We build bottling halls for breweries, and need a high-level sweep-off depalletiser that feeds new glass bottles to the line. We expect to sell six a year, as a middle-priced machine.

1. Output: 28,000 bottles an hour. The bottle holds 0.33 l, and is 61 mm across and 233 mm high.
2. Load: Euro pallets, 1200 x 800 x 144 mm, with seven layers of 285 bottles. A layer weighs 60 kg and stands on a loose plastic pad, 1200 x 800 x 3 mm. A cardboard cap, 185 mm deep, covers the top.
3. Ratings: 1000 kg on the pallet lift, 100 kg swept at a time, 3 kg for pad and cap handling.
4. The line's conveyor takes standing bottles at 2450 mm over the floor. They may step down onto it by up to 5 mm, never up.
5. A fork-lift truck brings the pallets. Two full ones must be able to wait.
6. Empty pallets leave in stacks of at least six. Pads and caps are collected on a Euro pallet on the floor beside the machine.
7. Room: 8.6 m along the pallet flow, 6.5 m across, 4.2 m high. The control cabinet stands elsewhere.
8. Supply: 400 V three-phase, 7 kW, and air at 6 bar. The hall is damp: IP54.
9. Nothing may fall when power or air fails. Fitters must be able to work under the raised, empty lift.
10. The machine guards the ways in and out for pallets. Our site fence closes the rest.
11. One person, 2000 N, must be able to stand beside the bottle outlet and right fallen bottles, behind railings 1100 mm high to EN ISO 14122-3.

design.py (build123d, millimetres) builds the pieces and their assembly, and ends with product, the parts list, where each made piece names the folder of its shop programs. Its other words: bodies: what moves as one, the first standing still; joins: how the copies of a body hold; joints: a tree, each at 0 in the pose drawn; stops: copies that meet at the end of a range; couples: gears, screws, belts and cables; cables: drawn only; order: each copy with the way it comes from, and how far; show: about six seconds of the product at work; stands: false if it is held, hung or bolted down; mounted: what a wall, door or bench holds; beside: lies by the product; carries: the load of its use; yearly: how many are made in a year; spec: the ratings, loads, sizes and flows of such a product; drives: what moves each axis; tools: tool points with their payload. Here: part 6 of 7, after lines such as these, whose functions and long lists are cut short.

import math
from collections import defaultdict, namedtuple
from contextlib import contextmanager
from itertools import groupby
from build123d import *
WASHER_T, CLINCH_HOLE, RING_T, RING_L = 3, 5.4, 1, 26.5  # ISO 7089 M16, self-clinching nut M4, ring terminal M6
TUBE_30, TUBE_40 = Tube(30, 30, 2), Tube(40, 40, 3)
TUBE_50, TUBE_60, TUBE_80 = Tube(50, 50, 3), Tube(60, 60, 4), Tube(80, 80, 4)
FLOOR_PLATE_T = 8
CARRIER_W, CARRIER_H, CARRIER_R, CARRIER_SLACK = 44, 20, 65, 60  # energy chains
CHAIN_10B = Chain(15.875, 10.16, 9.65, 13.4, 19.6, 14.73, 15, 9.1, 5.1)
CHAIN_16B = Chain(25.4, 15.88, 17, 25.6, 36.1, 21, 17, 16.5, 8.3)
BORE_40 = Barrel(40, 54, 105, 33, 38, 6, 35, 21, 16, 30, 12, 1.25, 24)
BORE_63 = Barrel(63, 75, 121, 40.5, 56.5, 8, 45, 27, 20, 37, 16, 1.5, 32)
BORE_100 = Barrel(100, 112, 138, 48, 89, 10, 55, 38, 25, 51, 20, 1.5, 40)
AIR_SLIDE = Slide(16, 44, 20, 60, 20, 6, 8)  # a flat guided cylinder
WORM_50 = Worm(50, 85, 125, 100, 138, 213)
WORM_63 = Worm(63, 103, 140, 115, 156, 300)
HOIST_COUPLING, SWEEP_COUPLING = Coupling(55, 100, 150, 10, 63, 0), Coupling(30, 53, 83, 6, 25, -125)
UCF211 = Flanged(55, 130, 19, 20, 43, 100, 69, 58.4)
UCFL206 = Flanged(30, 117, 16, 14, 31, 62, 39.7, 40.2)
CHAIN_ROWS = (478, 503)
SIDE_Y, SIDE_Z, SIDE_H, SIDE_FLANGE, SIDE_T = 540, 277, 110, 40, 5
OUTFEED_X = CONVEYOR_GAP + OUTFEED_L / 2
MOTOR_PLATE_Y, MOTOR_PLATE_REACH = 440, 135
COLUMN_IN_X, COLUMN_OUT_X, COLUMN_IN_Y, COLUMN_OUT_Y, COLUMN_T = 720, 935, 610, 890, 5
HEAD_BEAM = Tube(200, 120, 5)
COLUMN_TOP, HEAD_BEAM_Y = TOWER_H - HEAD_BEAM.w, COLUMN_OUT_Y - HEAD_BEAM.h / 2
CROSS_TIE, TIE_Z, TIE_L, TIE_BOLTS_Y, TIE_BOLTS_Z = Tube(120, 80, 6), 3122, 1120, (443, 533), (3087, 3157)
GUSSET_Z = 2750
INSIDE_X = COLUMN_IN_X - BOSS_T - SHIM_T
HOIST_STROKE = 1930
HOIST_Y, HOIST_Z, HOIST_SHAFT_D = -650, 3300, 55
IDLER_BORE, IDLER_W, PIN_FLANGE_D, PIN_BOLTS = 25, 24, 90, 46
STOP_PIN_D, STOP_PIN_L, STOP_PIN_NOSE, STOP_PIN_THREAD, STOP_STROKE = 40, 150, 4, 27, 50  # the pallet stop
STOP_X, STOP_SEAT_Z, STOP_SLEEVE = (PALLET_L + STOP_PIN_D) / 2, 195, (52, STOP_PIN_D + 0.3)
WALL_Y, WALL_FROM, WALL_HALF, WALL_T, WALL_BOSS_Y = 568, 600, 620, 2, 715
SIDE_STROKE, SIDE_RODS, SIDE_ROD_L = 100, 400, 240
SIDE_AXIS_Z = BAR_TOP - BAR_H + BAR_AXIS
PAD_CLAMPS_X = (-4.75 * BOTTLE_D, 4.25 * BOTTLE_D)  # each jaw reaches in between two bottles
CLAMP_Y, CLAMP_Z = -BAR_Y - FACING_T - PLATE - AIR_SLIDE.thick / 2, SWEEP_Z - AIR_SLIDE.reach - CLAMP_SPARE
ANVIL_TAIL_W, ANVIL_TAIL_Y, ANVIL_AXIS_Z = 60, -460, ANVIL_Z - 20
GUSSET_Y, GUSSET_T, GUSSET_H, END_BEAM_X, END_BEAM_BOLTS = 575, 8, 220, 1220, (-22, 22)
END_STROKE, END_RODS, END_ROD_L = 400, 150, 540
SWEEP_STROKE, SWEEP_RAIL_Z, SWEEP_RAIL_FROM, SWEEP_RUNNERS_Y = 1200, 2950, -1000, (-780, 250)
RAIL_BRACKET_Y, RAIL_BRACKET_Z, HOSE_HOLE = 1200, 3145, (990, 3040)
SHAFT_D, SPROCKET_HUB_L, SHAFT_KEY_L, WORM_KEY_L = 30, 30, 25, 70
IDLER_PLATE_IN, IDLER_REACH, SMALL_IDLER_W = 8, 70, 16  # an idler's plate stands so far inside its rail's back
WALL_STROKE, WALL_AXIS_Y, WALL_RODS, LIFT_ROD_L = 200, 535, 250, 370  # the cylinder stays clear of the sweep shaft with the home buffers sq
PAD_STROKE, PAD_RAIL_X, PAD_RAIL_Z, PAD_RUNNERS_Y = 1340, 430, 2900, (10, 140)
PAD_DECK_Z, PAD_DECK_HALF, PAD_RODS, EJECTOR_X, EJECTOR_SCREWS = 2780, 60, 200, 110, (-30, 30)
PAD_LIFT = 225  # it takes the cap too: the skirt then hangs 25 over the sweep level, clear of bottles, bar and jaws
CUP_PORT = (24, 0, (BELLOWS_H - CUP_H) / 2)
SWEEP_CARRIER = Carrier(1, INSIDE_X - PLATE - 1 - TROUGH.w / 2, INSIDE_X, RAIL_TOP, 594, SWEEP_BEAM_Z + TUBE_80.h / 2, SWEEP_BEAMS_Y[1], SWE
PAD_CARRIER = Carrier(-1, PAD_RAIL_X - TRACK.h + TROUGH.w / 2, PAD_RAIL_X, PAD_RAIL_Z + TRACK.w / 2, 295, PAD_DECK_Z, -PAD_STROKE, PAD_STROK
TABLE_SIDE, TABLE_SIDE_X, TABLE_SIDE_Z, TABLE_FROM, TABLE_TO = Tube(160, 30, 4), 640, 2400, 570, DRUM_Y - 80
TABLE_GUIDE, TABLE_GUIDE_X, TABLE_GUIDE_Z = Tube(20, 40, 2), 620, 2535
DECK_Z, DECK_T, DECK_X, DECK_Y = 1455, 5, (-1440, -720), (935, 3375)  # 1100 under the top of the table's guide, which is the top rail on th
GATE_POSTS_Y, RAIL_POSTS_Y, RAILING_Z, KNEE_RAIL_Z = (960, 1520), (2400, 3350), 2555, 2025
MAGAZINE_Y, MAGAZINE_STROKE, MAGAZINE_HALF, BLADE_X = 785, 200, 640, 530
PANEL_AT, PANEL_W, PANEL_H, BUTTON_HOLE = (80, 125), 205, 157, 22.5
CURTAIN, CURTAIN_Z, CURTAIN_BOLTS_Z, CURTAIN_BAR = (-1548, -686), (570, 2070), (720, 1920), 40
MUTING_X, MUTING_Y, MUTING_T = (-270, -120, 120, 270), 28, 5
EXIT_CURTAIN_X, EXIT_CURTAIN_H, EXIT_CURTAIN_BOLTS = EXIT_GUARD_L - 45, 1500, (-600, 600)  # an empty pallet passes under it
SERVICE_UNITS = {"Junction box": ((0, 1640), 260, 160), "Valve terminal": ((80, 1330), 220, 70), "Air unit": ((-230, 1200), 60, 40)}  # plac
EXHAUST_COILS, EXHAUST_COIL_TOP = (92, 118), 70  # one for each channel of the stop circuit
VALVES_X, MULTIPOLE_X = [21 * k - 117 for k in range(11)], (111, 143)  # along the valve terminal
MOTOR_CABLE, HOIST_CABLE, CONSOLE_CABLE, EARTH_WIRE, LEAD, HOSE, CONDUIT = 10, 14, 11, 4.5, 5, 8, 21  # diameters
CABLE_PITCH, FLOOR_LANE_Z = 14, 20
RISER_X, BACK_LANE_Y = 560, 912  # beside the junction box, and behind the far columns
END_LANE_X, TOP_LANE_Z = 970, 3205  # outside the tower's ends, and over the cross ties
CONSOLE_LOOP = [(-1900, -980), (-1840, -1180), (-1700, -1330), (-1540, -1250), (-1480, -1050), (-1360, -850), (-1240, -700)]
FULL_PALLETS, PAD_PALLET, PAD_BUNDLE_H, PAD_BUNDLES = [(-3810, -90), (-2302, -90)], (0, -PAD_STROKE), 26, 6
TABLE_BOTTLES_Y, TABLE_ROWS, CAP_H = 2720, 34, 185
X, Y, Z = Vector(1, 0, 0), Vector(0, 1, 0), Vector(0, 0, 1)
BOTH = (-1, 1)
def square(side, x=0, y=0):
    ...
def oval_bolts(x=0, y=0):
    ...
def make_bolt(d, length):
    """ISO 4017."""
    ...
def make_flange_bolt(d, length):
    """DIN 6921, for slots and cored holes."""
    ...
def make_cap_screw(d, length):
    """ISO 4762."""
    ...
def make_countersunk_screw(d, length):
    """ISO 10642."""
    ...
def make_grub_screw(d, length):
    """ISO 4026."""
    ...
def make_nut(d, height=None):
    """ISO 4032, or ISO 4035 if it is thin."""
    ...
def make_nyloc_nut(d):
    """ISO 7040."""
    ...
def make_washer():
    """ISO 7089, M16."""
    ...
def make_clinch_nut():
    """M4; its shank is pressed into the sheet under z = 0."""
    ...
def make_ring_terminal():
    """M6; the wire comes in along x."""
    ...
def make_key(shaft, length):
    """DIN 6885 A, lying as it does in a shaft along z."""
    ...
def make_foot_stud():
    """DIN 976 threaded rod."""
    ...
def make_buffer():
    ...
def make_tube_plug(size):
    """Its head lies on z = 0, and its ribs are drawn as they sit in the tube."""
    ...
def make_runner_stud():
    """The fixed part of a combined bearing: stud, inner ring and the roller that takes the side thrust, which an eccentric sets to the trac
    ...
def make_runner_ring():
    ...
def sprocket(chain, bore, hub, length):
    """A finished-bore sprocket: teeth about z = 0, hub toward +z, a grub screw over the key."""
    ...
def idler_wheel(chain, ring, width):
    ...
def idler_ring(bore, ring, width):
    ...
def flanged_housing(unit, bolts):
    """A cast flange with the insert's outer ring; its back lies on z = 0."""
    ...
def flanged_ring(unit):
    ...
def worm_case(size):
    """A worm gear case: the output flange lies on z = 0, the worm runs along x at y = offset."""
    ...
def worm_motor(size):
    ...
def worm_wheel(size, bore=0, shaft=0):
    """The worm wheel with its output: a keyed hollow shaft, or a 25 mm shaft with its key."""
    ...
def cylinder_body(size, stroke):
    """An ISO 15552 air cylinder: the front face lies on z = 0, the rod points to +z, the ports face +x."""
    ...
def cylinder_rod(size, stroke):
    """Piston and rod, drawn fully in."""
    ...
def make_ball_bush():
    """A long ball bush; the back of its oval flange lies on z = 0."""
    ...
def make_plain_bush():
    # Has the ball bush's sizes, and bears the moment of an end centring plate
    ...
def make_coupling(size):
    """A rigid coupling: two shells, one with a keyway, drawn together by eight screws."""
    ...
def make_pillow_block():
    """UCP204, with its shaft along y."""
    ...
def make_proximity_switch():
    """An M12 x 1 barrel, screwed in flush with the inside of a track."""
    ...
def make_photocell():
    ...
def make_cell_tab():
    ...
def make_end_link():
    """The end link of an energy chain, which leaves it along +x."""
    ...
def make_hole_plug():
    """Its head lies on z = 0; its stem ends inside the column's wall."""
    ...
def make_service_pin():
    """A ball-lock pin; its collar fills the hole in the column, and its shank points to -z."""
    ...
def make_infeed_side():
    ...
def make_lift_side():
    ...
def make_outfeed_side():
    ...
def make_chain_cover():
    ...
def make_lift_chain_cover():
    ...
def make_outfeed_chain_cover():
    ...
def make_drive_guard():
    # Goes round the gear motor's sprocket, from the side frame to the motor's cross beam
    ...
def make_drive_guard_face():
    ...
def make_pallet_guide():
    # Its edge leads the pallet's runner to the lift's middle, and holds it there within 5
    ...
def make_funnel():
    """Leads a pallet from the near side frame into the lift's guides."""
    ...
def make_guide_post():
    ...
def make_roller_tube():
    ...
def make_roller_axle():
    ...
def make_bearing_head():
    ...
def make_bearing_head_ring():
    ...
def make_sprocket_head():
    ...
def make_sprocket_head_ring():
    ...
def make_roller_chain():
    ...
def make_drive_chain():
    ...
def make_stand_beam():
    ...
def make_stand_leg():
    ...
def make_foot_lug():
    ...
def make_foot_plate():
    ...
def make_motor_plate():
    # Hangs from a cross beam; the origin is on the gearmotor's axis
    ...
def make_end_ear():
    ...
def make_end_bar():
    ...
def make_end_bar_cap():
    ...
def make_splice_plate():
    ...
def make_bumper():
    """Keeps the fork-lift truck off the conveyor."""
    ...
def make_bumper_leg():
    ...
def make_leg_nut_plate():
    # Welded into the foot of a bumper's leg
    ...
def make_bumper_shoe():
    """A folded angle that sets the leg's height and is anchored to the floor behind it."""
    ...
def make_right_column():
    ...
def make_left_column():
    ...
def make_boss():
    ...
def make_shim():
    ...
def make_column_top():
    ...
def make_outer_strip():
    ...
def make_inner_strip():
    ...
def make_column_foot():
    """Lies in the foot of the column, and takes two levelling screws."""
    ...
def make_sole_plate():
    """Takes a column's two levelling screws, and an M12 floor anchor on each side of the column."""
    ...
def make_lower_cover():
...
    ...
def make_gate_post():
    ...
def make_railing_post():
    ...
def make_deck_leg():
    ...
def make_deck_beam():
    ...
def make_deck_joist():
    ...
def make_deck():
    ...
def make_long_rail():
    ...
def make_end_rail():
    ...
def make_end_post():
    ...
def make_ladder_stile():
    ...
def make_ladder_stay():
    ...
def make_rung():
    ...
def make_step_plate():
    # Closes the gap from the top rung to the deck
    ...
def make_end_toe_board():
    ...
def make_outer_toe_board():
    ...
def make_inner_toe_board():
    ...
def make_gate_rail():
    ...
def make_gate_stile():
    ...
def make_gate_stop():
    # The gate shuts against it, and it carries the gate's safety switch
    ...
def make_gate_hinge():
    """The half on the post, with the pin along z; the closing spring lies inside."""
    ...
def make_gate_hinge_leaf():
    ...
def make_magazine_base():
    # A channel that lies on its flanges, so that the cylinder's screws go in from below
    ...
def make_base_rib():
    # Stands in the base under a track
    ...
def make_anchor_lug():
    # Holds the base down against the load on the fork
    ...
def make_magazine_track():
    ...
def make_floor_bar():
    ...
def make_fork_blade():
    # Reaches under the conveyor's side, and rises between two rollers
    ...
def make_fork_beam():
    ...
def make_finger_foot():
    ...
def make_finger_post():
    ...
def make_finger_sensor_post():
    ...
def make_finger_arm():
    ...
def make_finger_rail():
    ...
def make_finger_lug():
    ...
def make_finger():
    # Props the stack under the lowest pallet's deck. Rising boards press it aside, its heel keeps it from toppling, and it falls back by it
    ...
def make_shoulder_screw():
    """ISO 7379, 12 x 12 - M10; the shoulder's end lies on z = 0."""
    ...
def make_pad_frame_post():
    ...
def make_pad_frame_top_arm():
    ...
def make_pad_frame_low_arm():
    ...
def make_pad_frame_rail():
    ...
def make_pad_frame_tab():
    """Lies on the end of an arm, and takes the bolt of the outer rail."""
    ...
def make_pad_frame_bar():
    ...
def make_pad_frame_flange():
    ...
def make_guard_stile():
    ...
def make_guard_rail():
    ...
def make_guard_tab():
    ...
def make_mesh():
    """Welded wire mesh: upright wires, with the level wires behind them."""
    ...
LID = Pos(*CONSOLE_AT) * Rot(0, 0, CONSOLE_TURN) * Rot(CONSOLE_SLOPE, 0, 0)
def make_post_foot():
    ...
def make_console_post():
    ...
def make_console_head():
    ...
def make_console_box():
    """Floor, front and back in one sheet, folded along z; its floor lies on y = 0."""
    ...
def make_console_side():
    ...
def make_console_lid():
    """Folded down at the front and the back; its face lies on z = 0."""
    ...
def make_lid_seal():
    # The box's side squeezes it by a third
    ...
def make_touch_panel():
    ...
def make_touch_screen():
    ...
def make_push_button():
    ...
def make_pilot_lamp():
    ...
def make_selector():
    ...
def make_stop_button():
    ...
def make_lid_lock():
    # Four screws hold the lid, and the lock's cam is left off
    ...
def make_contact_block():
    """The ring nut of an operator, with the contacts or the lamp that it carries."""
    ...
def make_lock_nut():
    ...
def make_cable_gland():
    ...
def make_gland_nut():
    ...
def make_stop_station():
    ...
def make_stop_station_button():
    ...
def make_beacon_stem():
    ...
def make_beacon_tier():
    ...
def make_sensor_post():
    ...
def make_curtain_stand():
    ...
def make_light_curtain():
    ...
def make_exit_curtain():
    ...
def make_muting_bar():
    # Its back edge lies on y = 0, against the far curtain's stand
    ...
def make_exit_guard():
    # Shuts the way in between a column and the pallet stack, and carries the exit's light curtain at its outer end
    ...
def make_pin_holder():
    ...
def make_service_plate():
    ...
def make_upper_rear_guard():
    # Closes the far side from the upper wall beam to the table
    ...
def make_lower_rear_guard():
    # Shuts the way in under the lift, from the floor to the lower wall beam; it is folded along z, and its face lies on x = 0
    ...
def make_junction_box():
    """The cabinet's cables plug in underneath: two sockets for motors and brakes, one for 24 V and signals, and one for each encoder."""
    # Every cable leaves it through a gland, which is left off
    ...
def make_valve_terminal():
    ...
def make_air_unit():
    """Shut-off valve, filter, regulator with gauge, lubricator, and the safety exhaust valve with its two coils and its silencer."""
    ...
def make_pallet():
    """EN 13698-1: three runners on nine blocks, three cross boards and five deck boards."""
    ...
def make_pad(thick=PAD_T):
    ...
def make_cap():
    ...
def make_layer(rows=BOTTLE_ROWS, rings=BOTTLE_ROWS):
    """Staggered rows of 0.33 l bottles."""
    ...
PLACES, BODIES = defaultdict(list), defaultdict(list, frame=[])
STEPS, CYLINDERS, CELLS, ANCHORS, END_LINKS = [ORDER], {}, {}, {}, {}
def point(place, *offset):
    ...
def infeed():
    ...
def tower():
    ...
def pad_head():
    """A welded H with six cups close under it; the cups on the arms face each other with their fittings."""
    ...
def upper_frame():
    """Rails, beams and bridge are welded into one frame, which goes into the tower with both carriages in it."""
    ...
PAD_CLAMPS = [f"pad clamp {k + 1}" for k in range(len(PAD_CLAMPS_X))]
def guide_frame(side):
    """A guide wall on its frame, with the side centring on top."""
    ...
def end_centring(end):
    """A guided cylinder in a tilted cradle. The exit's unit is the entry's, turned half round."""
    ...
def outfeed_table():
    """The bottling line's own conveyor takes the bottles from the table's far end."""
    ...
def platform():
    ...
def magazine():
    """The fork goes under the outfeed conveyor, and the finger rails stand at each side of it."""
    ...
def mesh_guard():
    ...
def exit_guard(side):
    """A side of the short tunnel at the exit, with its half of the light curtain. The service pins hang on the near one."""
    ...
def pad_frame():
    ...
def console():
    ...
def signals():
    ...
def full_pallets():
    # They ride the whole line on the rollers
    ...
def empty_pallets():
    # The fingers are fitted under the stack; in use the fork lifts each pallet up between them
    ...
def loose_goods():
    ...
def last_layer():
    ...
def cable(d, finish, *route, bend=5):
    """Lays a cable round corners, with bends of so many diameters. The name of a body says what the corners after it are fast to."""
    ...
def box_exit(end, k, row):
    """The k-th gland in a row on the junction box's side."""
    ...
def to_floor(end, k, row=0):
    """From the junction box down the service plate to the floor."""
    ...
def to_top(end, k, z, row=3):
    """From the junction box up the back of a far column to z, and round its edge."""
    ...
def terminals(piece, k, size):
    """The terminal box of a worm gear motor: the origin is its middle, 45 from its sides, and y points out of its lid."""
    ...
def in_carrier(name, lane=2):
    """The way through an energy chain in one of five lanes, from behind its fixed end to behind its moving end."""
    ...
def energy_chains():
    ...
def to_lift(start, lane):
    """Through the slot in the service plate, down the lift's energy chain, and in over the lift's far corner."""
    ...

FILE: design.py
def power_cables():
    black, grey = "black rubber", "grey plastic"
    lift, queue, loading, outfeed = (point(terminals("Conveyor motor", k, WORM_50), -45) for k in range(4))
    for k, box in enumerate((loading, queue)):
        lane = to_floor(-1, k)
        cable(MOTOR_CABLE, black, *lane, (box.X, lane[0].Y, FLOOR_LANE_Z), (box.X, box.Y + 60, FLOOR_LANE_Z), (box.X, box.Y + 60, box.Z), box)
    cable(MOTOR_CABLE, black, *to_floor(1, 0), (RISER_X, BACK_LANE_Y, FLOOR_LANE_Z), (outfeed.X, BACK_LANE_Y, FLOOR_LANE_Z), (outfeed.X, BACK_LANE_Y, outfeed.Z), outfeed)
    start = box_exit(1, 6, 1)
    route = to_lift(tuple(start), 0)
    x, _, z = route[-1]
    cable(MOTOR_CABLE, black, start, *route, (x, SIDE_Y - 10, z), (x, SIDE_Y - 10, lift.Z), (lift.X, SIDE_Y - 10, lift.Z), lift)
    start, box = box_exit(1, 6, 2), point(terminals("Table motor", 0, WORM_50), 0, 22)
    x = TABLE_SIDE_X + 45
    cable(MOTOR_CABLE, black, start, (x, start.Y, start.Z), (x, start.Y + 40, box.Z), (x, box.Y - 200, box.Z), box - Y * 100, box)

    lug, (_, box_z) = point(PLACES["Ring terminal"][0], RING_L, 0, 2.8), SERVICE_UNITS["Junction box"][0]
    cable(EARTH_WIRE, "#9ac020 plastic", (lug.X, lug.Y, box_z + 100), lug)

    gear = PLACES["Hoist motor"][0]
    box, encoder, z = point(gear, 286, -65, 235), point(gear, 652, -20, 115), TIE_Z - 20
    cable(HOIST_CABLE, black, *to_top(1, 0, z), (END_LANE_X, box.Y, z), (box.X, box.Y, z), box, bend=3.2)
    z += 20
    cable(LEAD, grey, *to_top(1, 1, z), (END_LANE_X, encoder.Y + 60, z), (END_LANE_X, encoder.Y + 60, encoder.Z), encoder + Y * 60, encoder)
    for k, (d, finish) in enumerate(((MOTOR_CABLE, black), (LEAD, grey))):
        box, z = point(terminals("Sweep motor", 0, WORM_63), 0, 22, 25 - 25 * k), TIE_Z + 20 + k * CABLE_PITCH
        y = box.Y - 80 + k * CABLE_PITCH
        cable(d, finish, *to_top(1, 2 + k, z), (END_LANE_X, y, z), (END_LANE_X, y, box.Z), (box.X, y, box.Z), box, bend=4)
    for k, (d, finish) in enumerate(((MOTOR_CABLE, black), (LEAD, grey))):
        box, z = point(terminals("Pad motor", 0, WORM_50), 0, 8 - k * CABLE_PITCH, 45), TIE_Z - 40 - k * CABLE_PITCH
        cable(d, finish, *to_top(1, 4 + 2 * k, z), (END_LANE_X + 20, box.Y, z), (END_LANE_X + 20, box.Y, TOP_LANE_Z), (box.X, box.Y, TOP_LANE_Z), box, bend=4)


def switch_lead(k, piece="Limit switch"):
    """A point straight behind a switch, and its end."""
    return [point(PLACES[piece][k], 0, 0, z) for z in (80, 46)]


def cell_lead(name):
    """A point straight over a photocell's back, and the lead's end on it."""
    return [point(CELLS[name], 0, 0, z) for z in (50, 16)]


def floor_lead(end, k, row, x, *last):
    """From the junction box along the floor to x, and on to under the first of the last points."""
    lane, (u, y, _) = to_floor(end, k, row), last[0]
    z, back = FLOOR_LANE_Z + 8 * row, BACK_LANE_Y + LEAD * (k - 5)
    cable(LEAD, "grey plastic", *lane[:2], (*lane[2][:2], z), (lane[2][0], back, z), (x, back, z), (x, y, z), (u, y, z), *last)


def safety_cables():
    grey = "grey plastic"
    for k, place in enumerate(PLACES["Exit curtain"]):
        floor_lead(1, 2 + k, 0, END_LANE_X + 60 + k * CABLE_PITCH, point(place, 0, -70, -EXIT_CURTAIN_H / 2 - 60), point(place, 0, 22, -EXIT_CURTAIN_H / 2 - 60),
                   point(place, 0, 22, -EXIT_CURTAIN_H / 2))
    for end, k, row, name in ((1, 4, 0, "exit gap"), (-1, 6, 1, "entry gap")):
        behind, cell = cell_lead(name)
        floor_lead(end, k, row, end * (END_LANE_X + 95), behind - Y * 70, behind, cell)
    for k in (0, 1):
        behind, switch = switch_lead(k, "Safety switch")
        lane, x = to_floor(-1, 4 + k, 1), -RISER_X - 90 - k * CABLE_PITCH
        cable(LEAD, grey, *lane, (x, lane[0].Y, FLOOR_LANE_Z), (x, -WALL_Y + 60, FLOOR_LANE_Z), (behind.X + 16 + k * 8, behind.Y, FLOOR_LANE_Z), behind + X * (16 + k * 8), switch)
    behind, switch = switch_lead(2, "Safety switch")
    outside = Vector(behind.X, GATE_POSTS_Y[1] + 70, behind.Z)
    floor_lead(-1, 5, 0, behind.X - 40, outside, behind, switch)
    station = point(PLACES["Stop station"][0], 0, -36, 25)
    beside = Vector(DECK_X[0] - 30, GATE_POSTS_Y[1] + 70, station.Z - 80)
    floor_lead(-1, 6, 0, behind.X - 55, beside, (station.X, beside.Y, beside.Z), station - Z * 80, station)
    receiver = point(PLACES["Light curtain"][1], 0, 32, CURTAIN_Z[0])
    for k, dx in enumerate(MUTING_X):
        _, cell = cell_lead(f"muting {k + 1}")
        end, z = receiver - X * dx / 20, cell.Z + abs(dx) / 10
        cable(LEAD, grey, cell, (cell.X, cell.Y, z), (end.X, end.Y, z), end)
    for k, x in enumerate(EXHAUST_COILS):
        start, coil = box_exit(1, 3 - k, 2), point(PLACES["Air unit"][0], x, EXHAUST_COIL_TOP, 30)
        cable(LEAD, grey, start, start + X * 50, (start.X + 50, start.Y, coil.Z + 180), (coil.X, coil.Y, coil.Z + 100 + 30 * k), coil)


def control_cables():
    black, grey = "black rubber", "grey plastic"
    floor, gland, lane = CONSOLE_CABLE / 2, PLACES["Cable gland"][0], to_floor(-1, 2)
    drop, under_conveyor = point(gland, 0, 0, 140), CONSOLE_LOOP[-1][0]
    cable(CONSOLE_CABLE, black, *lane, (under_conveyor, lane[0].Y, FLOOR_LANE_Z), *[(x, y, floor) for x, y in CONSOLE_LOOP[::-1]], (drop.X, drop.Y, floor + FLOOR_PLATE_T + 4), drop,
          point(gland, 0, 0, -115), point(LID, PANEL_AT[0], PANEL_AT[1] - 40, -110), point(LID, PANEL_AT[0], PANEL_AT[1] - 40, -48), bend=9)
    for k, place in enumerate(PLACES["Contact block"]):
        terminal = (PANEL_AT[0] - 60 + 12 * k, PANEL_AT[1] + 20)
        cable(3, grey, point(LID, *terminal, -48), point(LID, *terminal, -85 - 4 * k), point(place, 0, 0, 83 + 4 * k), point(place, 0, 0, 48))

    lane, station = to_floor(1, 1), point(PLACES["Stop station"][1], 0, -36, 25)
    cable(LEAD, grey, *lane, (END_LANE_X, lane[0].Y, FLOOR_LANE_Z), (END_LANE_X, station.Y, FLOOR_LANE_Z), (station.X, station.Y, FLOOR_LANE_Z), station)
    feet_of = [point(place, 0, 22, CURTAIN_Z[0]) for place in PLACES["Light curtain"]]
    for k, (end, side) in enumerate(zip(feet_of, BOTH)):
        lane, x = to_floor(-1, 3 + k), end.X + 90 + k * CABLE_PITCH
        cable(LEAD, grey, *lane, (x, lane[0].Y, FLOOR_LANE_Z), (x, end.Y, FLOOR_LANE_Z + 20 * k), (end.X, end.Y, FLOOR_LANE_Z + 20 * k), end)
    for k, place in enumerate(CELLS[name] for name in ("load", "pallet", "full stack")):
        end, cell, beside = 1 if k == 2 else -1, point(place, 0, 0, 16), point(place, 0, 0, 50 - 10 * k)
        lane = to_floor(end, 2 + k, 1)
        x = CURTAIN[0] + 128 + k * CABLE_PITCH if end < 0 else RISER_X + CABLE_PITCH
        along = [(x, lane[0].Y, FLOOR_LANE_Z)] if end < 0 else []
        y = cell.Y if end < 0 else cell.Y + 90
        cable(LEAD, grey, *lane, *along, (x, y, FLOOR_LANE_Z), (beside.X, y, FLOOR_LANE_Z), *([(beside.X, cell.Y, 120)] if end > 0 else []), beside, cell)
    for k, name in enumerate(("pallet tail", "pallet nose")):
        behind, cell = (point(CELLS[name], -u, 0, 8) for u in (55, 16))  # the lead leaves opposite the lens, clear of the fork's blade
        floor_lead(1, 2 + k, 1, behind.X - 60 + k * 160, behind, cell)
    start, (beside, cell) = box_exit(1, 5, 1), cell_lead("pallet at stop")
    route = to_lift(tuple(start), 4)
    x, _, z = route[-1]
    cable(LEAD, grey, start, *route, (x, 140, z), (beside.X + 20, 140, z), (beside.X + 20, cell.Y, z + 60), (cell.X, cell.Y, cell.Z - 40), point(CELLS["pallet at stop"], -16, 0, 8))
    (cell, beside), z = (point(CELLS["layer"], 0, 0, u) for u in (16, 50)), GUSSET_Z - GUSSET_H / 2 - 40
    cable(LEAD, grey, *to_top(1, 5, z), (END_LANE_X, beside.Y, z), (beside.X, beside.Y, z), beside, cell)
    start, (behind, cell), x = box_exit(1, 5, 2), cell_lead("table clear"), TABLE_SIDE_X + 62
    cable(LEAD, grey, start, (x, start.Y, start.Z), (x, start.Y + 60, TABLE_SIDE_Z), (x, behind.Y, TABLE_SIDE_Z), (x, behind.Y, behind.Z), behind, cell)
    for k in (0, 1):
        behind, switch = switch_lead(k)
        lane = to_floor(-1, k, 1)
        x = -RISER_X - 60 - k * CABLE_PITCH
        cable(LEAD, grey, *lane, (x, -WALL_Y + 60, FLOOR_LANE_Z), (behind.X + k * 8, behind.Y, FLOOR_LANE_Z), behind + X * k * 8, switch)

    z = SWEEP_RAIL_Z
    behind, switch = switch_lead(2)
    outlet = point(PLACES["Terminal box"][0], -70, -35, 108)
    cable(LEAD, grey, outlet, (outlet.X, outlet.Y, behind.Z + 60), behind + Z * 60, switch)
    behind, switch = switch_lead(3)
    cable(LEAD, grey, *to_top(-1, 5, z)[:-1], (behind.X, switch.Y, z), switch)
    box, x, y = PLACES["Terminal box"][0], -END_LANE_X - 15, -300
    inlet = point(box, -88, -15, 55)
    cable(CONDUIT, black, *to_top(-1, 1, TOP_LANE_Z)[:-1], (x, BACK_LANE_Y, TOP_LANE_Z), (x, 600, TOP_LANE_Z), (x, 540, 3010), (x, y, 3010), (x, y, TOP_LANE_Z),
          (inlet.X, y, TOP_LANE_Z), (inlet.X, inlet.Y + 150, TOP_LANE_Z), (inlet.X, inlet.Y + 150, inlet.Z), inlet, bend=4)
    stem, outlet, y = point(PLACES["Beacon stem"][0], 0, 12.5, 14), point(box, -75, 30, 108), HEAD_BEAM.h / 2 - HEAD_BEAM_Y + 8
    cable(LEAD, grey, outlet, outlet + Z * 60, (outlet.X, y, outlet.Z + 120), (outlet.X, y, stem.Z), (stem.X, y, stem.Z), stem)
    for k in (0, 1):
        behind, switch = switch_lead(4 + k)
        outlet, lane_y, z = point(box, -88, 15 + 20 * k, 70), y + 25 + 8 * k, TOP_LANE_Z + 8 * k
        cable(LEAD, grey, outlet, (outlet.X, lane_y, outlet.Z), (outlet.X, lane_y, z), (behind.X, lane_y, z), (behind.X, lane_y, behind.Z), behind, switch)


def valve_port(valve, k=0):
    return point(PLACES["Valve terminal"][0], VALVES_X[valve], 12 * k - 12, 72)


def from_valve(valve, x):
    """From a valve out past the junction box, and along to x."""
    start = valve_port(valve)
    y = start.Y + 55 + 7 * valve
    return [(start.X, y, start.Z), (x, y, start.Z)]


def bundled(route, valve, k, spread=(9, 9, 12)):
    """The k-th line from a valve, beside the first. A function in the route gives that line's own way."""
    start, beside = valve_port(valve, k), []
    for item in route:
        beside += item(k) if callable(item) else [item if isinstance(item, str) else Vector(*item) + Vector(*spread) * k]
    return [start, (start.X, beside[0].Y, start.Z), *beside[1:]]


def hoses(name, valve, *route, **more):
    """A cylinder's two hoses and the lead of its reed switches, side by side."""
    face, size, stroke = CYLINDERS[name]
    length, port = size.length + stroke, size.side / 2 + 18
    ends = [(port, 0, -size.cap / 2), (port, 0, size.cap / 2 - length), (size.side / 2 - 1.5, -size.side / 6, -length / 2)]
    for k, (d, finish, (x, y, z)) in enumerate(zip((HOSE, HOSE, 4), ("blue plastic", "blue plastic", "grey plastic"), ends)):
        cable(d, finish, *bundled(route, valve, k, **more), point(face, port + 55, y, z), point(face, x, y, z))


def up_a_column(valve, end, z, lane):
    """Along to a far column and up its back; at the exit the hoses lie outside the cables."""
    (first, last), y = from_valve(valve, end * (RISER_X + 40)), BACK_LANE_Y + (22 if end > 0 else -12)
    return [first, last, (last[0], y, last[2]), (end * lane, y, last[2]), (end * lane, y, z)]

def air_lines():
    unit, terminal = PLACES["Air unit"][0], PLACES["Valve terminal"][0]
    outlet, inlet = point(unit, 135, 0, 20), point(terminal, -70, -45, 20)
    cable(12, "blue plastic", outlet, (inlet.X, outlet.Y, outlet.Z), inlet)
    multipole, socket = point(terminal, MULTIPOLE_X[1], 0, 55), box_exit(-1, 3, 2)
    cable(MOTOR_CABLE, "grey plastic", socket, (multipole.X - 90, socket.Y, socket.Z), multipole - X * 90, multipole)

    first, last = from_valve(4, 330)
    z = HOIST_STROKE + 160
    hoses("pallet stop", 4, first, lambda k: to_lift((0, last[1] + 9 * k, last[2] + 12 * k), k + 1), (WALL_HALF + 12, 300, z), (STOP_X - 110, 200, z), (STOP_X - 110, 90, z - 40),
          spread=(0, 9, 12))
    first, last = from_valve(1, 250)
    hoses("far centring", 1, first, last, (250, last[1] + 40, SIDE_AXIS_Z - 12), (100, last[1] + 40, SIDE_AXIS_Z - 12))
    x, y, z = COLUMN_IN_X - 40, -COLUMN_OUT_Y + 70, SIDE_AXIS_Z - 70
    first, last = from_valve(2, x)
    hoses("near centring", 2, first, last, (x, last[1], FLOOR_LANE_Z + 12), (x, y, FLOOR_LANE_Z + 12), (x, y, z), (-120, y, z))
    first, last = from_valve(9, x - 24)
    x, z = x - 24, CLAMP_Z - 20
    hoses(PAD_CLAMPS[1], 9, first, last, (x, last[1], FLOOR_LANE_Z + 12), (x, y + 30, FLOOR_LANE_Z + 12), (x, y + 30, z), (PAD_CLAMPS_X[1] + 230, y + 30, z),
          "near centring", (PAD_CLAMPS_X[1] + 230, CLAMP_Y - 15, z))
    other, fed = (CYLINDERS[name][0] for name in PAD_CLAMPS)
    for k, (d, finish, z) in enumerate(((4, "blue plastic", -10), (4, "blue plastic", -65), (4, "grey plastic", -38))):
        port = AIR_SLIDE.side / 2 + (18 if k < 2 else 0)
        cable(d, finish, "near centring", point(fed, -AIR_SLIDE.side / 2, 0, z), point(fed, -90, 0, -45 - 5 * k), point(other, 110, 0, -45 - 5 * k),
              point(other, 70, 0, z), point(other, port, 0, z))
    x = 25 - COLUMN_IN_X
    first, last = from_valve(10, x)
    hoses("pad anvil", 10, first, last, (x, last[1], FLOOR_LANE_Z + 12), (x, y, FLOOR_LANE_Z + 12), (x, y, ANVIL_AXIS_Z), (160, y, ANVIL_AXIS_Z),
          "near centring", (160, ANVIL_TAIL_Y - 110, ANVIL_AXIS_Z))
    x, y = OUTFEED_X + 150, BACK_LANE_Y + 30
    first, last = from_valve(3, RISER_X + 50)
    hoses("magazine", 3, first, last, (last[0], last[1], FLOOR_LANE_Z), (last[0], y, FLOOR_LANE_Z), (x, y, FLOOR_LANE_Z), (x, y, 230))
    for name, valve, end in (("exit centring", 8, 1), ("entry centring", 0, -1)):
        x, z = end * (END_LANE_X + 50) - 9, 2980
        riser = up_a_column(valve, end, z, COLUMN_OUT_X - 22)
        hoses(name, valve, *riser, (x, riser[-1][1], z), (x, -end * 100 - 9, z))
    x, y, z = SWEEP_CARRIER.arm_x - 40, SWEEP_CARRIER.home - 60, carrier_seats(SWEEP_CARRIER)[0]
    hoses("stop wall", 5, *up_a_column(5, 1, z, COLUMN_OUT_X - 100), (INSIDE_X + 70, HOSE_HOLE[0] - 9, z), (SWEEP_CARRIER.x - 20, HOSE_HOLE[0] - 9, z), lambda k: in_carrier("sweep", k + 1),
          (x, y, z + 2 * CARRIER_R), (x, y + 80, z), (x, y + 80, SWEEP_CARRIER.arm_z + 20), (120, y + 80, SWEEP_CARRIER.arm_z + 20), (120, WALL_AXIS_Y, SWEEP_CARRIER.arm_z + 90))

    def to_pad_carriage(valve, lane, low, first_lane):
        end_x, y, x, z = -END_LANE_X - 50, -200, -PAD_CARRIER.x - 70, carrier_seats(PAD_CARRIER)[0]
        behind, back = BACK_LANE_Y + 60, PAD_CARRIER.home + PAD_STROKE / 2 - 130
        return [*up_a_column(valve, -1, low, lane), (-lane, behind, low), (end_x, behind, low), (end_x, y, low), (end_x, y, TOP_LANE_Z), (x, y, TOP_LANE_Z), (x, y - 300, z + 80),
                (x, back, z + 20), lambda k: in_carrier("pad traverse", first_lane + k), (-PAD_CARRIER.x, turn_y, z + 2 * CARRIER_R)]

    z, turn_y = COLUMN_TOP - 150, -PAD_STROKE - 110
    hoses("pad lift", 6, *to_pad_carriage(6, COLUMN_OUT_X - 115, z, 0), (-150, turn_y, z + 20))
    ejector, route = PLACES["Ejector"][0], to_pad_carriage(7, COLUMN_OUT_X - 175, z - 14, 3)
    for k, (d, finish) in enumerate(((HOSE, "blue plastic"), (4, "grey plastic"))):
        inlet = point(ejector, 12 * k - 6, 0, 62)
        cable(d, finish, *bundled(route, 7, k), (inlet.X, turn_y, inlet.Z + 70), inlet + Z * 70, inlet)
    for side, holders in zip(BOTH, (PLACES["Cup holder"][:3], PLACES["Cup holder"][3:])):
        inner, front, rear = (point(place, *CUP_PORT) for place in holders)
        outlet, tee, y = point(ejector, -40, -side * 12, 15), (front + rear) / 2, -PAD_STROKE - PAD_DECK_HALF - 40
        x = outlet.X + side * 30
        cable(HOSE, "black plastic", "pad traverse", outlet, (x, outlet.Y, outlet.Z), (x, y - PAD_LIFT / 2, outlet.Z), "pad lift", (x, y - PAD_LIFT / 2, tee.Z), (x, y, tee.Z),
              (tee.X, y, tee.Z))
        cable(HOSE, "black plastic", "pad lift", front, rear)
        cable(HOSE, "black plastic", "pad lift", inner, tee)


tower()
upper_frame()
pad_head()
last_layer()
for hand in BOTH:
    guide_frame(hand)
    end_centring(hand)
outfeed_table()
platform()
infeed()
magazine()
for hand in BOTH:
    exit_guard(hand)
mesh_guard()
pad_frame()
console()
signals()
full_pallets()
empty_pallets()
loose_goods()
power_cables()
control_cables()
safety_cables()
air_lines()
energy_chains()


def copies(name, piece):
    return [place * piece for place in PLACES[name]]


if __name__ == "__main__":
    assembly = Compound(children=[
        *copies("Head beam", make_head_beam()),  # Head beam
        *copies("Head beam cap", make_head_beam_cap()),  # Head beam cap
        *copies("Column top", make_column_top()),  # Column top
        *copies("Right column", make_right_column()),  # Right column
        *copies("Outer strip", make_outer_strip()),  # Outer strip
        *copies("Inner strip", make_inner_strip()),  # Inner strip
        *copies("Column foot", make_column_foot()),  # Column foot
        *copies("Hoist track", make_hoist_track()),  # Hoist track
        *copies("Track stop", make_track_stop()),  # Track stop
        *copies("Boss", make_boss()),  # Boss
        *copies("Shim", make_shim()),  # Shim
        *copies("Left column", make_left_column()),  # Left column
        *copies("Hole plug", make_hole_plug()),  # Hole plug
        *copies("Buffer", make_buffer()),  # Buffer
        *copies("Foot stud", make_foot_stud()),  # Foot stud
        *copies("Foot plate", make_foot_plate()),  # Foot plate
        *copies("Sole plate", make_sole_plate()),  # Sole plate
        *copies("Lift side", make_lift_side()),  # Lift side
        *copies("Lift beam", make_lift_beam()),  # Lift beam
        *copies("Stand beam", make_stand_beam()),  # Stand beam
        *copies("Motor plate", make_motor_plate()),  # Motor plate
        *copies("Guide post", make_guide_post()),  # Guide post
        *copies("Pallet guide", make_pallet_guide()),  # Pallet guide
        *copies("Funnel", make_funnel()),  # Funnel
        *copies("Near corner plate", make_near_corner_plate()),  # Near corner plate
        *copies("Far corner plate", make_far_corner_plate()),  # Far corner plate
        *copies("Lift catch", make_lift_catch()),  # Lift catch
        *copies("Lift carrier bracket", make_lift_carrier_bracket()),  # Lift carrier bracket
        *copies("Pallet stop seat", make_pallet_stop_seat()),  # Pallet stop seat
        *copies("Pallet stop guide", make_pallet_stop_guide()),  # Pallet stop guide
        *copies("Pallet stop sleeve", make_pallet_stop_sleeve()),  # Pallet stop sleeve
        *copies("Pallet stop cylinder", cylinder_body(BORE_40, STOP_STROKE)),  # Pallet stop cylinder
        *copies("Pallet stop cylinder rod", cylinder_rod(BORE_40, STOP_STROKE)),  # Pallet stop cylinder rod
        *copies("Pallet stop pin", make_pallet_stop_pin()),  # Pallet stop pin
        *copies("Conveyor gear case", worm_case(WORM_50)),  # Conveyor gear case
        *copies("Conveyor gear output", worm_wheel(WORM_50, shaft=CHAIN_ROWS[0] - MOTOR_PLATE_Y + 27)),  # Conveyor gear output
        *copies("Conveyor motor", worm_motor(WORM_50)),  # Conveyor motor
        *copies("Drive sprocket", sprocket(CHAIN_10B, 25, 55, SPROCKET_HUB_L)),  # Drive sprocket
        *copies("Roller tube", make_roller_tube()),  # Roller tube
        *copies("Bearing head", make_bearing_head()),  # Bearing head
        *copies("Bearing head ring", make_bearing_head_ring()),  # Bearing head ring
        *copies("Sprocket head", make_sprocket_head()),  # Sprocket head
        *copies("Sprocket head ring", make_sprocket_head_ring()),  # Sprocket head ring
        *copies("Roller axle", make_roller_axle()),  # Roller axle
        *copies("Roller chain", make_roller_chain()),  # Roller chain
        *copies("Drive chain", make_drive_chain()),  # Drive chain
        *copies("Chain cover", make_chain_cover()),  # Chain cover
        *copies("Lift chain cover", make_lift_chain_cover()),  # Lift chain cover
        *copies("Drive guard", make_drive_guard()),  # Drive guard
        *copies("Drive guard face", make_drive_guard_face()),  # Drive guard face
        *copies("Combined bearing ring", make_runner_ring()),  # Combined bearing ring
        *copies("Combined bearing stud", make_runner_stud()),  # Combined bearing stud
        *copies("Nyloc nut M20", make_nyloc_nut(20)),  # Nyloc nut M20
        *copies("Limit switch", make_proximity_switch()),  # Limit switch
        *copies("Safety switch", make_proximity_switch()),  # Safety switch
        *copies("Hoist shaft", make_hoist_shaft()),  # Hoist shaft
        *copies("Hoist drive shaft", make_hoist_drive_shaft()),  # Hoist drive shaft
        *copies("Hoist coupling", make_coupling(HOIST_COUPLING)),  # Hoist coupling
        *copies("Hoist sprocket", make_hoist_sprocket()),  # Hoist sprocket
        *copies("Counterweight", make_counterweight()),  # Counterweight
        *copies("Weight lug", make_weight_lug()),  # Weight lug
        *copies("Weight shoe", make_weight_shoe()),  # Weight shoe
        *copies("Shoe sleeve", make_shoe_sleeve()),  # Shoe sleeve
        *copies("Flange bolt M10x40", make_flange_bolt(10, 40)),  # Flange bolt M10x40
        *copies("Base plate", make_base_plate()),  # Base plate
        *copies("Take-up block", make_take_up_block()),  # Take-up block
        *copies("Take-up lug", make_take_up_lug()),  # Take-up lug
        *copies("Double idler pin", make_double_idler_pin()),  # Double idler pin
        *copies("Hoist idler", idler_wheel(CHAIN_16B, 34, IDLER_W)),  # Hoist idler
        *copies("Hoist idler ring", idler_ring(IDLER_BORE, 34, IDLER_W)),  # Hoist idler ring
        *copies("Idler spacer", make_idler_spacer()),  # Idler spacer
        *copies("Flange bolt M10x25", make_flange_bolt(10, 25)),  # Flange bolt M10x25
        *copies("Idler pin", make_idler_pin()),  # Idler pin
        *copies("Cross tie", make_cross_tie()),  # Cross tie
        *copies("Tie nut plate", make_tie_nut_plate()),  # Tie nut plate
        *copies("Bearing head plate", make_bearing_head_plate()),  # Bearing head plate
        *copies("Idler head plate", make_idler_head_plate()),  # Idler head plate
        *copies("Hoist bearing", flanged_housing(UCF211, square(UCF211.bolts))),  # Hoist bearing
        *copies("Hoist bearing ring", flanged_ring(UCF211)),  # Hoist bearing ring
        *copies("Near chain", make_near_chain()),  # Near chain
        *copies("Cross chain", make_cross_chain()),  # Cross chain
        *copies("Hoist anchor", make_hoist_anchor()),  # Hoist anchor
        *copies("Level block", make_level_block()),  # Level block
        *copies("Drive head plate", make_drive_head_plate()),  # Drive head plate
        *copies("Standoff", make_standoff()),  # Standoff
        *copies("Hoist gear case", make_hoist_gear_case()),  # Hoist gear case
        *copies("Hoist gear output", make_hoist_gear_output()),  # Hoist gear output
        *copies("Hoist motor", make_hoist_motor()),  # Hoist motor
        *copies("Hoist brake", make_hoist_brake()),  # Hoist brake
        *copies("Hoist encoder", make_hoist_encoder()),  # Hoist encoder
        *copies("Torque plate", make_torque_plate()),  # Torque plate
        *copies("Lower cover", make_lower_cover()),  # Lower cover
        *copies("Upper cover", make_upper_cover()),  # Upper cover
        *copies("Column bracket", make_column_bracket()),  # Column bracket
        *copies("Wing arm", make_wing_arm()),  # Wing arm
        *copies("Wing post", make_wing_post()),  # Wing post
        *copies("Entry wing", make_entry_wing()),  # Entry wing
        *copies("Far entry wing", make_far_entry_wing()),  # Far entry wing
        *copies("Sweep rail", make_sweep_rail()),  # Sweep rail
        *copies("Sweep switch rail", make_sweep_switch_rail()),  # Sweep switch rail
        *copies("Pad rail", make_pad_rail()),  # Pad rail
        *copies("Pad beam", make_pad_beam()),  # Pad beam
        *copies("Beam hood", make_beam_hood()),  # Beam hood
        *copies("Rail stub", make_rail_stub()),  # Rail stub
        *copies("Bridge", make_bridge()),  # Bridge
        *copies("Sweep bearing plate", make_sweep_bearing_plate()),  # Sweep bearing plate
        *copies("Sweep torque arm", make_sweep_torque_arm()),  # Sweep torque arm
        *copies("Pad torque arm", make_pad_torque_arm()),  # Pad torque arm
        *copies("Sweep idler plate", make_sweep_idler_plate()),  # Sweep idler plate
        *copies("Rail lug", make_rail_lug()),  # Rail lug
        *copies("Rail bracket", make_rail_bracket()),  # Rail bracket
        *copies("Trough", make_trough()),  # Trough
        *copies("Trough post", make_trough_post()),  # Trough post
        *copies("End link", make_end_link()),  # End link
        *copies("Rail block", make_rail_block()),  # Rail block
        *copies("Sweep side", make_sweep_side()),  # Sweep side
        *copies("Sweep beam", make_sweep_beam()),  # Sweep beam
        *copies("Clamp shelf", make_clamp_shelf()),  # Clamp shelf
        *copies("Pusher arm", make_pusher_arm()),  # Pusher arm
        *copies("Pusher elbow", make_pusher_elbow()),  # Pusher elbow
        *copies("Pusher flange", make_pusher_flange()),  # Pusher flange
        *copies("Stop wall seat", make_stop_wall_seat()),  # Stop wall seat
        *copies("Sweep carrier arm", make_sweep_carrier_arm()),  # Sweep carrier arm
        *copies("Pusher", make_pusher()),  # Pusher
        *copies("Pusher boss", make_pusher_boss()),  # Pusher boss
        *copies("Pusher facing", make_pusher_facing()),  # Pusher facing
        *copies("Stop wall cylinder", cylinder_body(BORE_40, WALL_STROKE)),  # Stop wall cylinder
        *copies("Stop wall cylinder rod", cylinder_rod(BORE_40, WALL_STROKE)),  # Stop wall cylinder rod
        *copies("Ball bush", make_ball_bush()),  # Ball bush
        *copies("Lift rod", make_lift_rod()),  # Lift rod
        *copies("Stop wall", make_stop_wall()),  # Stop wall
        *copies("Pad side", make_pad_side()),  # Pad side
        *copies("Pad anchor shelf", make_pad_anchor_shelf()),  # Pad anchor shelf
        *copies("Pad deck", make_pad_deck()),  # Pad deck
        *copies("Pad carrier arm", make_pad_carrier_arm()),  # Pad carrier arm
        *copies("Pad cylinder", cylinder_body(BORE_63, PAD_LIFT)),  # Pad cylinder
        *copies("Pad cylinder rod", cylinder_rod(BORE_63, PAD_LIFT)),  # Pad cylinder rod
        *copies("Ejector", make_ejector()),  # Ejector
        *copies("Terminal box", make_terminal_box()),  # Terminal box
        *copies("Sweep shaft", make_sweep_shaft()),  # Sweep shaft
        *copies("Sweep drive shaft", make_sweep_drive_shaft()),  # Sweep drive shaft
        *copies("Sweep coupling", make_coupling(SWEEP_COUPLING)),  # Sweep coupling
        *copies("Sweep gear case", worm_case(WORM_63)),  # Sweep gear case
        *copies("Sweep gear output", worm_wheel(WORM_63, SHAFT_D)),  # Sweep gear output
        *copies("Sweep motor", worm_motor(WORM_63)),  # Sweep motor
        *copies("Shaft sprocket", sprocket(CHAIN_10B, SHAFT_D, 57, SPROCKET_HUB_L)),  # Shaft sprocket
        *copies("Flange bearing", flanged_housing(UCFL206, oval_bolts())),  # Flange bearing
        *copies("Flange bearing ring", flanged_ring(UCFL206)),  # Flange bearing ring
        *copies("Flange bolt M12x30", make_flange_bolt(12, 30)),  # Flange bolt M12x30
        *copies("Washer M16", make_washer()),  # Washer M16
        *copies("Idler sleeve", make_idler_sleeve()),  # Idler sleeve
        *copies("Pad idler sleeve", make_pad_idler_sleeve()),  # Pad idler sleeve
        *copies("Small idler", idler_wheel(CHAIN_10B, 24, SMALL_IDLER_W)),  # Small idler
        *copies("Small idler ring", idler_ring(16, 24, SMALL_IDLER_W)),  # Small idler ring
        *copies("Nyloc nut M16", make_nyloc_nut(16)),  # Nyloc nut M16
        *copies("Sweep chain", make_sweep_chain()),  # Sweep chain
        *copies("Carriage anchor", make_carriage_anchor()),  # Carriage anchor
        *copies("Pad shaft", make_pad_shaft()),  # Pad shaft
        *copies("Pad gear case", worm_case(WORM_50)),  # Pad gear case
        *copies("Pad gear output", worm_wheel(WORM_50, SHAFT_D)),  # Pad gear output
        *copies("Pad motor", worm_motor(WORM_50)),  # Pad motor
        *copies("Pad chain", make_pad_chain()),  # Pad chain
        *copies("Pad head plate", make_pad_head_plate()),  # Pad head plate
        *copies("Cup arm", make_cup_arm()),  # Cup arm
        *copies("Cup holder", make_cup_holder()),  # Cup holder
        *copies("Suction cup", make_suction_cup()),  # Suction cup
        *copies("Pallet", make_pallet()),  # Pallet
        *copies("Blue pad", make_pad()),  # Blue pad
        *copies("Layer", make_layer()),  # Layer
        *copies("Upright", make_upright()),  # Upright
        *copies("Wall beam", make_wall_beam()),  # Wall beam
        *copies("Wall beam end", make_wall_beam_end()),  # Wall beam end
        *copies("Side beam", make_side_beam()),  # Side beam
        *copies("Guide wall", make_guide_wall()),  # Guide wall
        *copies("Side cylinder", cylinder_body(BORE_40, SIDE_STROKE)),  # Side cylinder
        *copies("Side cylinder rod", cylinder_rod(BORE_40, SIDE_STROKE)),  # Side cylinder rod
        *copies("Side rod", make_side_rod()),  # Side rod
        *copies("Centring bar", make_centring_bar()),  # Centring bar
        *copies("Centring facing", make_centring_facing()),  # Centring facing
        *copies("Near centring bar", make_near_centring_bar()),  # Near centring bar
        *copies("Near centring facing", make_near_centring_facing()),  # Near centring facing
        *copies("Pad clamp", make_pad_clamp()),  # Pad clamp
        *copies("Pad clamp rod", make_pad_clamp_rod()),  # Pad clamp rod
        *copies("Pad clamp jaw", make_pad_clamp_jaw()),  # Pad clamp jaw
        *copies("Pad anvil", make_pad_anvil()),  # Pad anvil
        *copies("Anvil shelf", make_anvil_shelf()),  # Anvil shelf
        *copies("Gusset", make_gusset()),  # Gusset
        *copies("End beam", make_end_beam()),  # End beam
        *copies("End beam cap", make_end_beam_cap()),  # End beam cap
        *copies("Pillow seat", make_pillow_seat()),  # Pillow seat
        *copies("Tilt lock", make_tilt_lock()),  # Tilt lock
        *copies("Cradle plate", make_cradle_plate()),  # Cradle plate
        *copies("Cradle ear", make_cradle_ear()),  # Cradle ear
        *copies("Trunnion", make_trunnion()),  # Trunnion
        *copies("Pillow block", make_pillow_block()),  # Pillow block
        *copies("End cylinder", cylinder_body(BORE_63, END_STROKE)),  # End cylinder
        *copies("End cylinder rod", cylinder_rod(BORE_63, END_STROKE)),  # End cylinder rod
        *copies("Plain bush", make_plain_bush()),  # Plain bush
        *copies("End rod", make_end_rod()),  # End rod
        *copies("End yoke", make_end_yoke()),  # End yoke
        *copies("End arm", make_end_arm()),  # End arm
        *copies("End centring plate", make_end_centring_plate()),  # End centring plate
        *copies("Service plate", make_service_plate()),  # Service plate
        *copies("Upper rear guard", make_upper_rear_guard()),  # Upper rear guard
        *copies("Lower rear guard", make_lower_rear_guard()),  # Lower rear guard
        *copies("Wall carrier bracket", make_wall_carrier_bracket()),  # Wall carrier bracket
        *copies("Junction box", make_junction_box()),  # Junction box
        *copies("Valve terminal", make_valve_terminal()),  # Valve terminal
        *copies("Air unit", make_air_unit()),  # Air unit
        *copies("Ring terminal", make_ring_terminal()),  # Ring terminal
        *copies("Stop plate", make_stop_plate()),  # Stop plate
        *copies("Plate rest", make_plate_rest()),  # Plate rest
        *copies("Photocell tab", make_photocell_tab()),  # Photocell tab
        *copies("Cell tab", make_cell_tab()),  # Cell tab
        *copies("Photocell", make_photocell()),  # Photocell
        *copies("Table beam", make_table_beam()),  # Table beam
        *copies("Table leg", make_table_leg()),  # Table leg
        *copies("Foot lug", make_foot_lug()),  # Foot lug
        *copies("Table cross tie", make_table_cross_tie()),  # Table cross tie
        *copies("Table long tie", make_table_long_tie()),  # Table long tie
        *copies("Table bed", make_table_bed()),  # Table bed
        *copies("Bed bar", make_bed_bar()),  # Bed bar
        *copies("Drum tube", make_drum_tube()),  # Drum tube
        *copies("Drum stub", make_drum_stub()),  # Drum stub
        *copies("Drum disc", make_drum_disc()),  # Drum disc
        *copies("Drum drive stub", make_drum_drive_stub()),  # Drum drive stub
        *copies("Nose tube", make_nose_tube()),  # Nose tube
        *copies("Nose bush", make_nose_bush()),  # Nose bush
        *copies("Nose shaft", make_nose_shaft()),  # Nose shaft
        *copies("Table side", make_table_side()),  # Table side
        *copies("Table guide post", make_table_guide_post()),  # Table guide post
        *copies("Table guide", make_table_guide()),  # Table guide
        *copies("Jack lug", make_jack_lug()),  # Jack lug
        *copies("Table drive side", make_table_drive_side()),  # Table drive side
        *copies("Drum plate", make_drum_plate()),  # Drum plate
        *copies("Table gear case", worm_case(WORM_50)),  # Table gear case
        *copies("Table gear output", worm_wheel(WORM_50, SHAFT_D)),  # Table gear output
        *copies("Table motor", worm_motor(WORM_50)),  # Table motor
        *copies("Table belt", make_table_belt()),  # Table belt
        *copies("Gate post", make_gate_post()),  # Gate post
        *copies("Floor plate", make_floor_plate()),  # Floor plate
        *copies("Railing post", make_railing_post()),  # Railing post
        *copies("Deck leg", make_deck_leg()),  # Deck leg
        *copies("Deck beam", make_deck_beam()),  # Deck beam
        *copies("Deck joist", make_deck_joist()),  # Deck joist
        *copies("Deck", make_deck()),  # Deck
        *copies("Long rail", make_long_rail()),  # Long rail
        *copies("End post", make_end_post()),  # End post
        *copies("End rail", make_end_rail()),  # End rail
        *copies("Ladder stile", make_ladder_stile()),  # Ladder stile
        *copies("Ladder stay", make_ladder_stay()),  # Ladder stay
        *copies("Rung", make_rung()),  # Rung
        *copies("Step plate", make_step_plate()),  # Step plate
        *copies("End toe board", make_end_toe_board()),  # End toe board
        *copies("Outer toe board", make_outer_toe_board()),  # Outer toe board
        *copies("Inner toe board", make_inner_toe_board()),  # Inner toe board
        *copies("Gate rail", make_gate_rail()),  # Gate rail
        *copies("Gate stile", make_gate_stile()),  # Gate stile
        *copies("Gate stop", make_gate_stop()),  # Gate stop
        *copies("Gate hinge", make_gate_hinge()),  # Gate hinge
        *copies("Gate hinge leaf", make_gate_hinge_leaf()),  # Gate hinge leaf
        *copies("Tube plug 80", make_tube_plug(TUBE_80)),  # Tube plug 80
        *copies("Tube plug 50", make_tube_plug(TUBE_50)),  # Tube plug 50
        *copies("Tube plug 30", make_tube_plug(TUBE_30)),  # Tube plug 30
        *copies("Tube plug 40", make_tube_plug(TUBE_40)),  # Tube plug 40
        *copies("Tube plug 20", make_tube_plug(TABLE_GUIDE)),  # Tube plug 20
        *copies("Infeed side", make_infeed_side()),  # Infeed side
        *copies("Stand leg", make_stand_leg()),  # Stand leg
        *copies("End ear", make_end_ear()),  # End ear
        *copies("Bumper", make_bumper()),  # Bumper
        *copies("Bumper leg", make_bumper_leg()),  # Bumper leg

        *copies("Leg nut plate", make_leg_nut_plate()),  # Leg nut plate
        *copies("Bumper shoe", make_bumper_shoe()),  # Bumper shoe
        *copies("End bar", make_end_bar()),  # End bar
        *copies("End bar cap", make_end_bar_cap()),  # End bar cap
        *copies("Splice plate", make_splice_plate()),  # Splice plate
        *copies("Magazine base", make_magazine_base()),  # Magazine base
        *copies("Floor bar", make_floor_bar()),  # Floor bar
        *copies("Base rib", make_base_rib()),  # Base rib
        *copies("Anchor lug", make_anchor_lug()),  # Anchor lug
        *copies("Magazine track", make_magazine_track()),  # Magazine track
        *copies("Magazine cylinder", cylinder_body(BORE_100, MAGAZINE_STROKE)),  # Magazine cylinder
        *copies("Magazine cylinder rod", cylinder_rod(BORE_100, MAGAZINE_STROKE)),  # Magazine cylinder rod
        *copies("Fork beam", make_fork_beam()),  # Fork beam
        *copies("Fork blade", make_fork_blade()),  # Fork blade
        *copies("Outfeed side", make_outfeed_side()),  # Outfeed side
        *copies("Outfeed chain cover", make_outfeed_chain_cover()),  # Outfeed chain cover
        *copies("Finger post", make_finger_post()),  # Finger post
        *copies("Finger foot", make_finger_foot()),  # Finger foot
        *copies("Finger arm", make_finger_arm()),  # Finger arm
        *copies("Finger rail", make_finger_rail()),  # Finger rail
        *copies("Finger lug", make_finger_lug()),  # Finger lug
        *copies("Finger sensor post", make_finger_sensor_post()),  # Finger sensor post
        *copies("Guard stile", make_guard_stile()),  # Guard stile
        *copies("Guard rail", make_guard_rail()),  # Guard rail
        *copies("Guard tab", make_guard_tab()),  # Guard tab
        *copies("Mesh", make_mesh()),  # Mesh
        *copies("Exit guard", make_exit_guard()),  # Exit guard
        *copies("Pin holder", make_pin_holder()),  # Pin holder
        *copies("Service pin", make_service_pin()),  # Service pin
        *copies("Pad frame post", make_pad_frame_post()),  # Pad frame post
        *copies("Pad frame low arm", make_pad_frame_low_arm()),  # Pad frame low arm
        *copies("Pad frame rail", make_pad_frame_rail()),  # Pad frame rail
        *copies("Pad frame bar", make_pad_frame_bar()),  # Pad frame bar
        *copies("Pad frame top arm", make_pad_frame_top_arm()),  # Pad frame top arm
        *copies("Pad frame flange", make_pad_frame_flange()),  # Pad frame flange
        *copies("Pad frame tab", make_pad_frame_tab()),  # Pad frame tab
        *copies("Console post", make_console_post()),  # Console post
        *copies("Post foot", make_post_foot()),  # Post foot
        *copies("Console head", make_console_head()),  # Console head
        *copies("Console box", make_console_box()),  # Console box
        *copies("Clinch nut", make_clinch_nut()),  # Clinch nut
        *copies("Console side", make_console_side()),  # Console side
        *copies("Cable gland", make_cable_gland()),  # Cable gland
        *copies("Gland nut", make_gland_nut()),  # Gland nut
        *copies("Console lid", make_console_lid()),  # Console lid
        *copies("Lid seal", make_lid_seal()),  # Lid seal
        *copies("Touch panel", make_touch_panel()),  # Touch panel
        *copies("Touch screen", make_touch_screen()),  # Touch screen
        *copies("Stop button", make_stop_button()),  # Stop button
        *copies("Selector", make_selector()),  # Selector
        *copies("Push button", make_push_button()),  # Push button
        *copies("White lamp", make_pilot_lamp()),  # White lamp
        *copies("Red lamp", make_pilot_lamp()),  # Red lamp
        *copies("Lid lock", make_lid_lock()),  # Lid lock
        *copies("Contact block", make_contact_block()),  # Contact block
        *copies("Lock nut", make_lock_nut()),  # Lock nut
        *copies("Red tier", make_beacon_tier()),  # Red tier
        *copies("Amber tier", make_beacon_tier()),  # Amber tier
        *copies("White tier", make_beacon_tier()),  # White tier
        *copies("Beacon sounder", make_beacon_tier()),  # Beacon sounder
        *copies("Beacon stem", make_beacon_stem()),  # Beacon stem
        *copies("Stop station", make_stop_station()),  # Stop station
        *copies("Stop station button", make_stop_station_button()),  # Stop station button
        *copies("Curtain stand", make_curtain_stand()),  # Curtain stand
        *copies("Muting bar", make_muting_bar()),  # Muting bar
        *copies("Sensor post", make_sensor_post()),  # Sensor post
        *copies("Light curtain", make_light_curtain()),  # Light curtain
        *copies("Exit curtain", make_exit_curtain()),  # Exit curtain
        *copies("Flange bolt M5x12", make_flange_bolt(5, 12)),  # Flange bolt M5x12
        *copies("Packed layer", make_layer(rings=1)),  # Packed layer
        *copies("Green pad", make_pad()),  # Green pad
        *copies("Cap", make_cap()),  # Cap
        *copies("Finger", make_finger()),  # Finger
        *copies("Shoulder screw", make_shoulder_screw()),  # Shoulder screw
        *copies("Blue pads", make_pad(PAD_BUNDLE_H)),  # Blue pads
        *copies("Green pads", make_pad(PAD_BUNDLE_H)),  # Green pads
        *copies("Dark pad", make_pad()),  # Dark pad
        *copies("Spare pad", make_pad()),  # Spare pad
        *copies("Table bottles", make_layer(TABLE_ROWS, 2)),  # Table bottles
        *copies("Bolt M5x8", make_bolt(5, 8)),  # Bolt M5x8
        *copies("Bolt M6x12", make_bolt(6, 12)),  # Bolt M6x12
        *copies("Bolt M6x16", make_bolt(6, 16)),  # Bolt M6x16
        *copies("Bolt M8x10", make_bolt(8, 10)),  # Bolt M8x10
        *copies("Bolt M8x16", make_bolt(8, 16)),  # Bolt M8x16
        *copies("Bolt M8x20", make_bolt(8, 20)),  # Bolt M8x20
        *copies("Bolt M8x25", make_bolt(8, 25)),  # Bolt M8x25
        *copies("Bolt M10x16", make_bolt(10, 16)),  # Bolt M10x16
        *copies("Bolt M10x20", make_bolt(10, 20)),  # Bolt M10x20
        *copies("Bolt M10x25", make_bolt(10, 25)),  # Bolt M10x25
        *copies("Bolt M10x30", make_bolt(10, 30)),  # Bolt M10x30
        *copies("Bolt M10x45", make_bolt(10, 45)),  # Bolt M10x45
        *copies("Bolt M10x70", make_bolt(10, 70)),  # Bolt M10x70
        *copies("Bolt M12x20", make_bolt(12, 20)),  # Bolt M12x20
        *copies("Bolt M12x25", make_bolt(12, 25)),  # Bolt M12x25
        *copies("Bolt M12x30", make_bolt(12, 30)),  # Bolt M12x30
        *copies("Bolt M12x55", make_bolt(12, 55)),  # Bolt M12x55
        *copies("Bolt M16x30", make_bolt(16, 30)),  # Bolt M16x30
        *copies("Bolt M16x50", make_bolt(16, 50)),  # Bolt M16x50
        *copies("Bolt M16x120", make_bolt(16, 120)),  # Bolt M16x120
        *copies("Bolt M16x130", make_bolt(16, 130)),  # Bolt M16x130
        *copies("Cap screw M3x20", make_cap_screw(3, 20)),  # Cap screw M3x20
        *copies("Cap screw M4x8", make_cap_screw(4, 8)),  # Cap screw M4x8
        *copies("Cap screw M4x10", make_cap_screw(4, 10)),  # Cap screw M4x10
        *copies("Cap screw M5x12", make_cap_screw(5, 12)),  # Cap screw M5x12
        *copies("Cap screw M5x25", make_cap_screw(5, 25)),  # Cap screw M5x25
        *copies("Cap screw M5x50", make_cap_screw(5, 50)),  # Cap screw M5x50
        *copies("Cap screw M5x40", make_cap_screw(5, 40)),  # Cap screw M5x40
        *copies("Cap screw M6x16", make_cap_screw(6, 16)),  # Cap screw M6x16
        *copies("Cap screw M6x20", make_cap_screw(6, 20)),  # Cap screw M6x20
        *copies("Cap screw M6x25", make_cap_screw(6, 25)),  # Cap screw M6x25
        *copies("Cap screw M8x25", make_cap_screw(8, 25)),  # Cap screw M8x25
        *copies("Countersunk screw M4x10", make_countersunk_screw(4, 10)),  # Countersunk screw M4x10
        *copies("Countersunk screw M5x20", make_countersunk_screw(5, 20)),  # Countersunk screw M5x20
        *copies("Countersunk screw M6x30", make_countersunk_screw(6, 30)),  # Countersunk screw M6x30
        *copies("Grub screw M8x10", make_grub_screw(8, 10)),  # Grub screw M8x10
        *copies("Grub screw M8x60", make_grub_screw(8, 60)),  # Grub screw M8x60
        *copies("Key 8x7x25", make_key(30, 25)),  # Key 8x7x25
        *copies("Key 8x7x70", make_key(30, 70)),  # Key 8x7x70
        *copies("Key 16x10x63", make_key(HOIST_SHAFT_D, HOIST_COUPLING.key)),  # Key 16x10x63
        *copies("Key 16x10x90", make_key(55, 90)),  # Key 16x10x90
        *copies("Key 16x10x140", make_key(55, 140)),  # Key 16x10x140
        *copies("Nut M6", make_nut(6)),  # Nut M6
        *copies("Nut M8", make_nut(8)),  # Nut M8
        *copies("Nut M10", make_nut(10)),  # Nut M10
        *copies("Nut M12", make_nut(12)),  # Nut M12
        *copies("Nut M16", make_nut(16)),  # Nut M16
        *copies("Rod nut M12", make_nut(12, 6)),  # Rod nut M12
        *copies("Rod nut M16", make_nut(16, 8)),  # Rod nut M16
        *copies("Rod nut M20", make_nut(20, 10)),  # Rod nut M20
    ])

S235, C45, STAINLESS = "mild steel S235", "steel C45", "stainless steel 304"
BLUE, ZINC, BRUSHED, GUARD_GREY = "#1f4494 paint", "zinc steel", "stainless steel", "#d8d6d6 paint"
MOTOR_GREY, BEARING_GREY, GREEN_GLASS = "#66756c paint", "#6b6a58 paint", "#2c6e16 plastic"
CONVEYOR_GEARMOTOR = "worm gear motor, size 50, ratio 30, 0.37 kW 400 V 1.1 A, 46 rpm, 55 N m, shaft 25"
PAD_GEARMOTOR = "worm gear motor, size 50, ratio 15, 0.37 kW 400 V 1.1 A, 91 rpm, 31 N m, hollow shaft 30, with spring brake and encoder"
TABLE_GEARMOTOR = "worm gear motor, size 50, ratio 30, 0.37 kW 400 V 1.1 A, 46 rpm, 55 N m, hollow shaft 30"
SWEEP_GEARMOTOR = "worm gear motor, size 63, ratio 25, 0.75 kW 400 V 1.9 A, 56 rpm, 100 N m, hollow shaft 30, with spring brake and encoder"
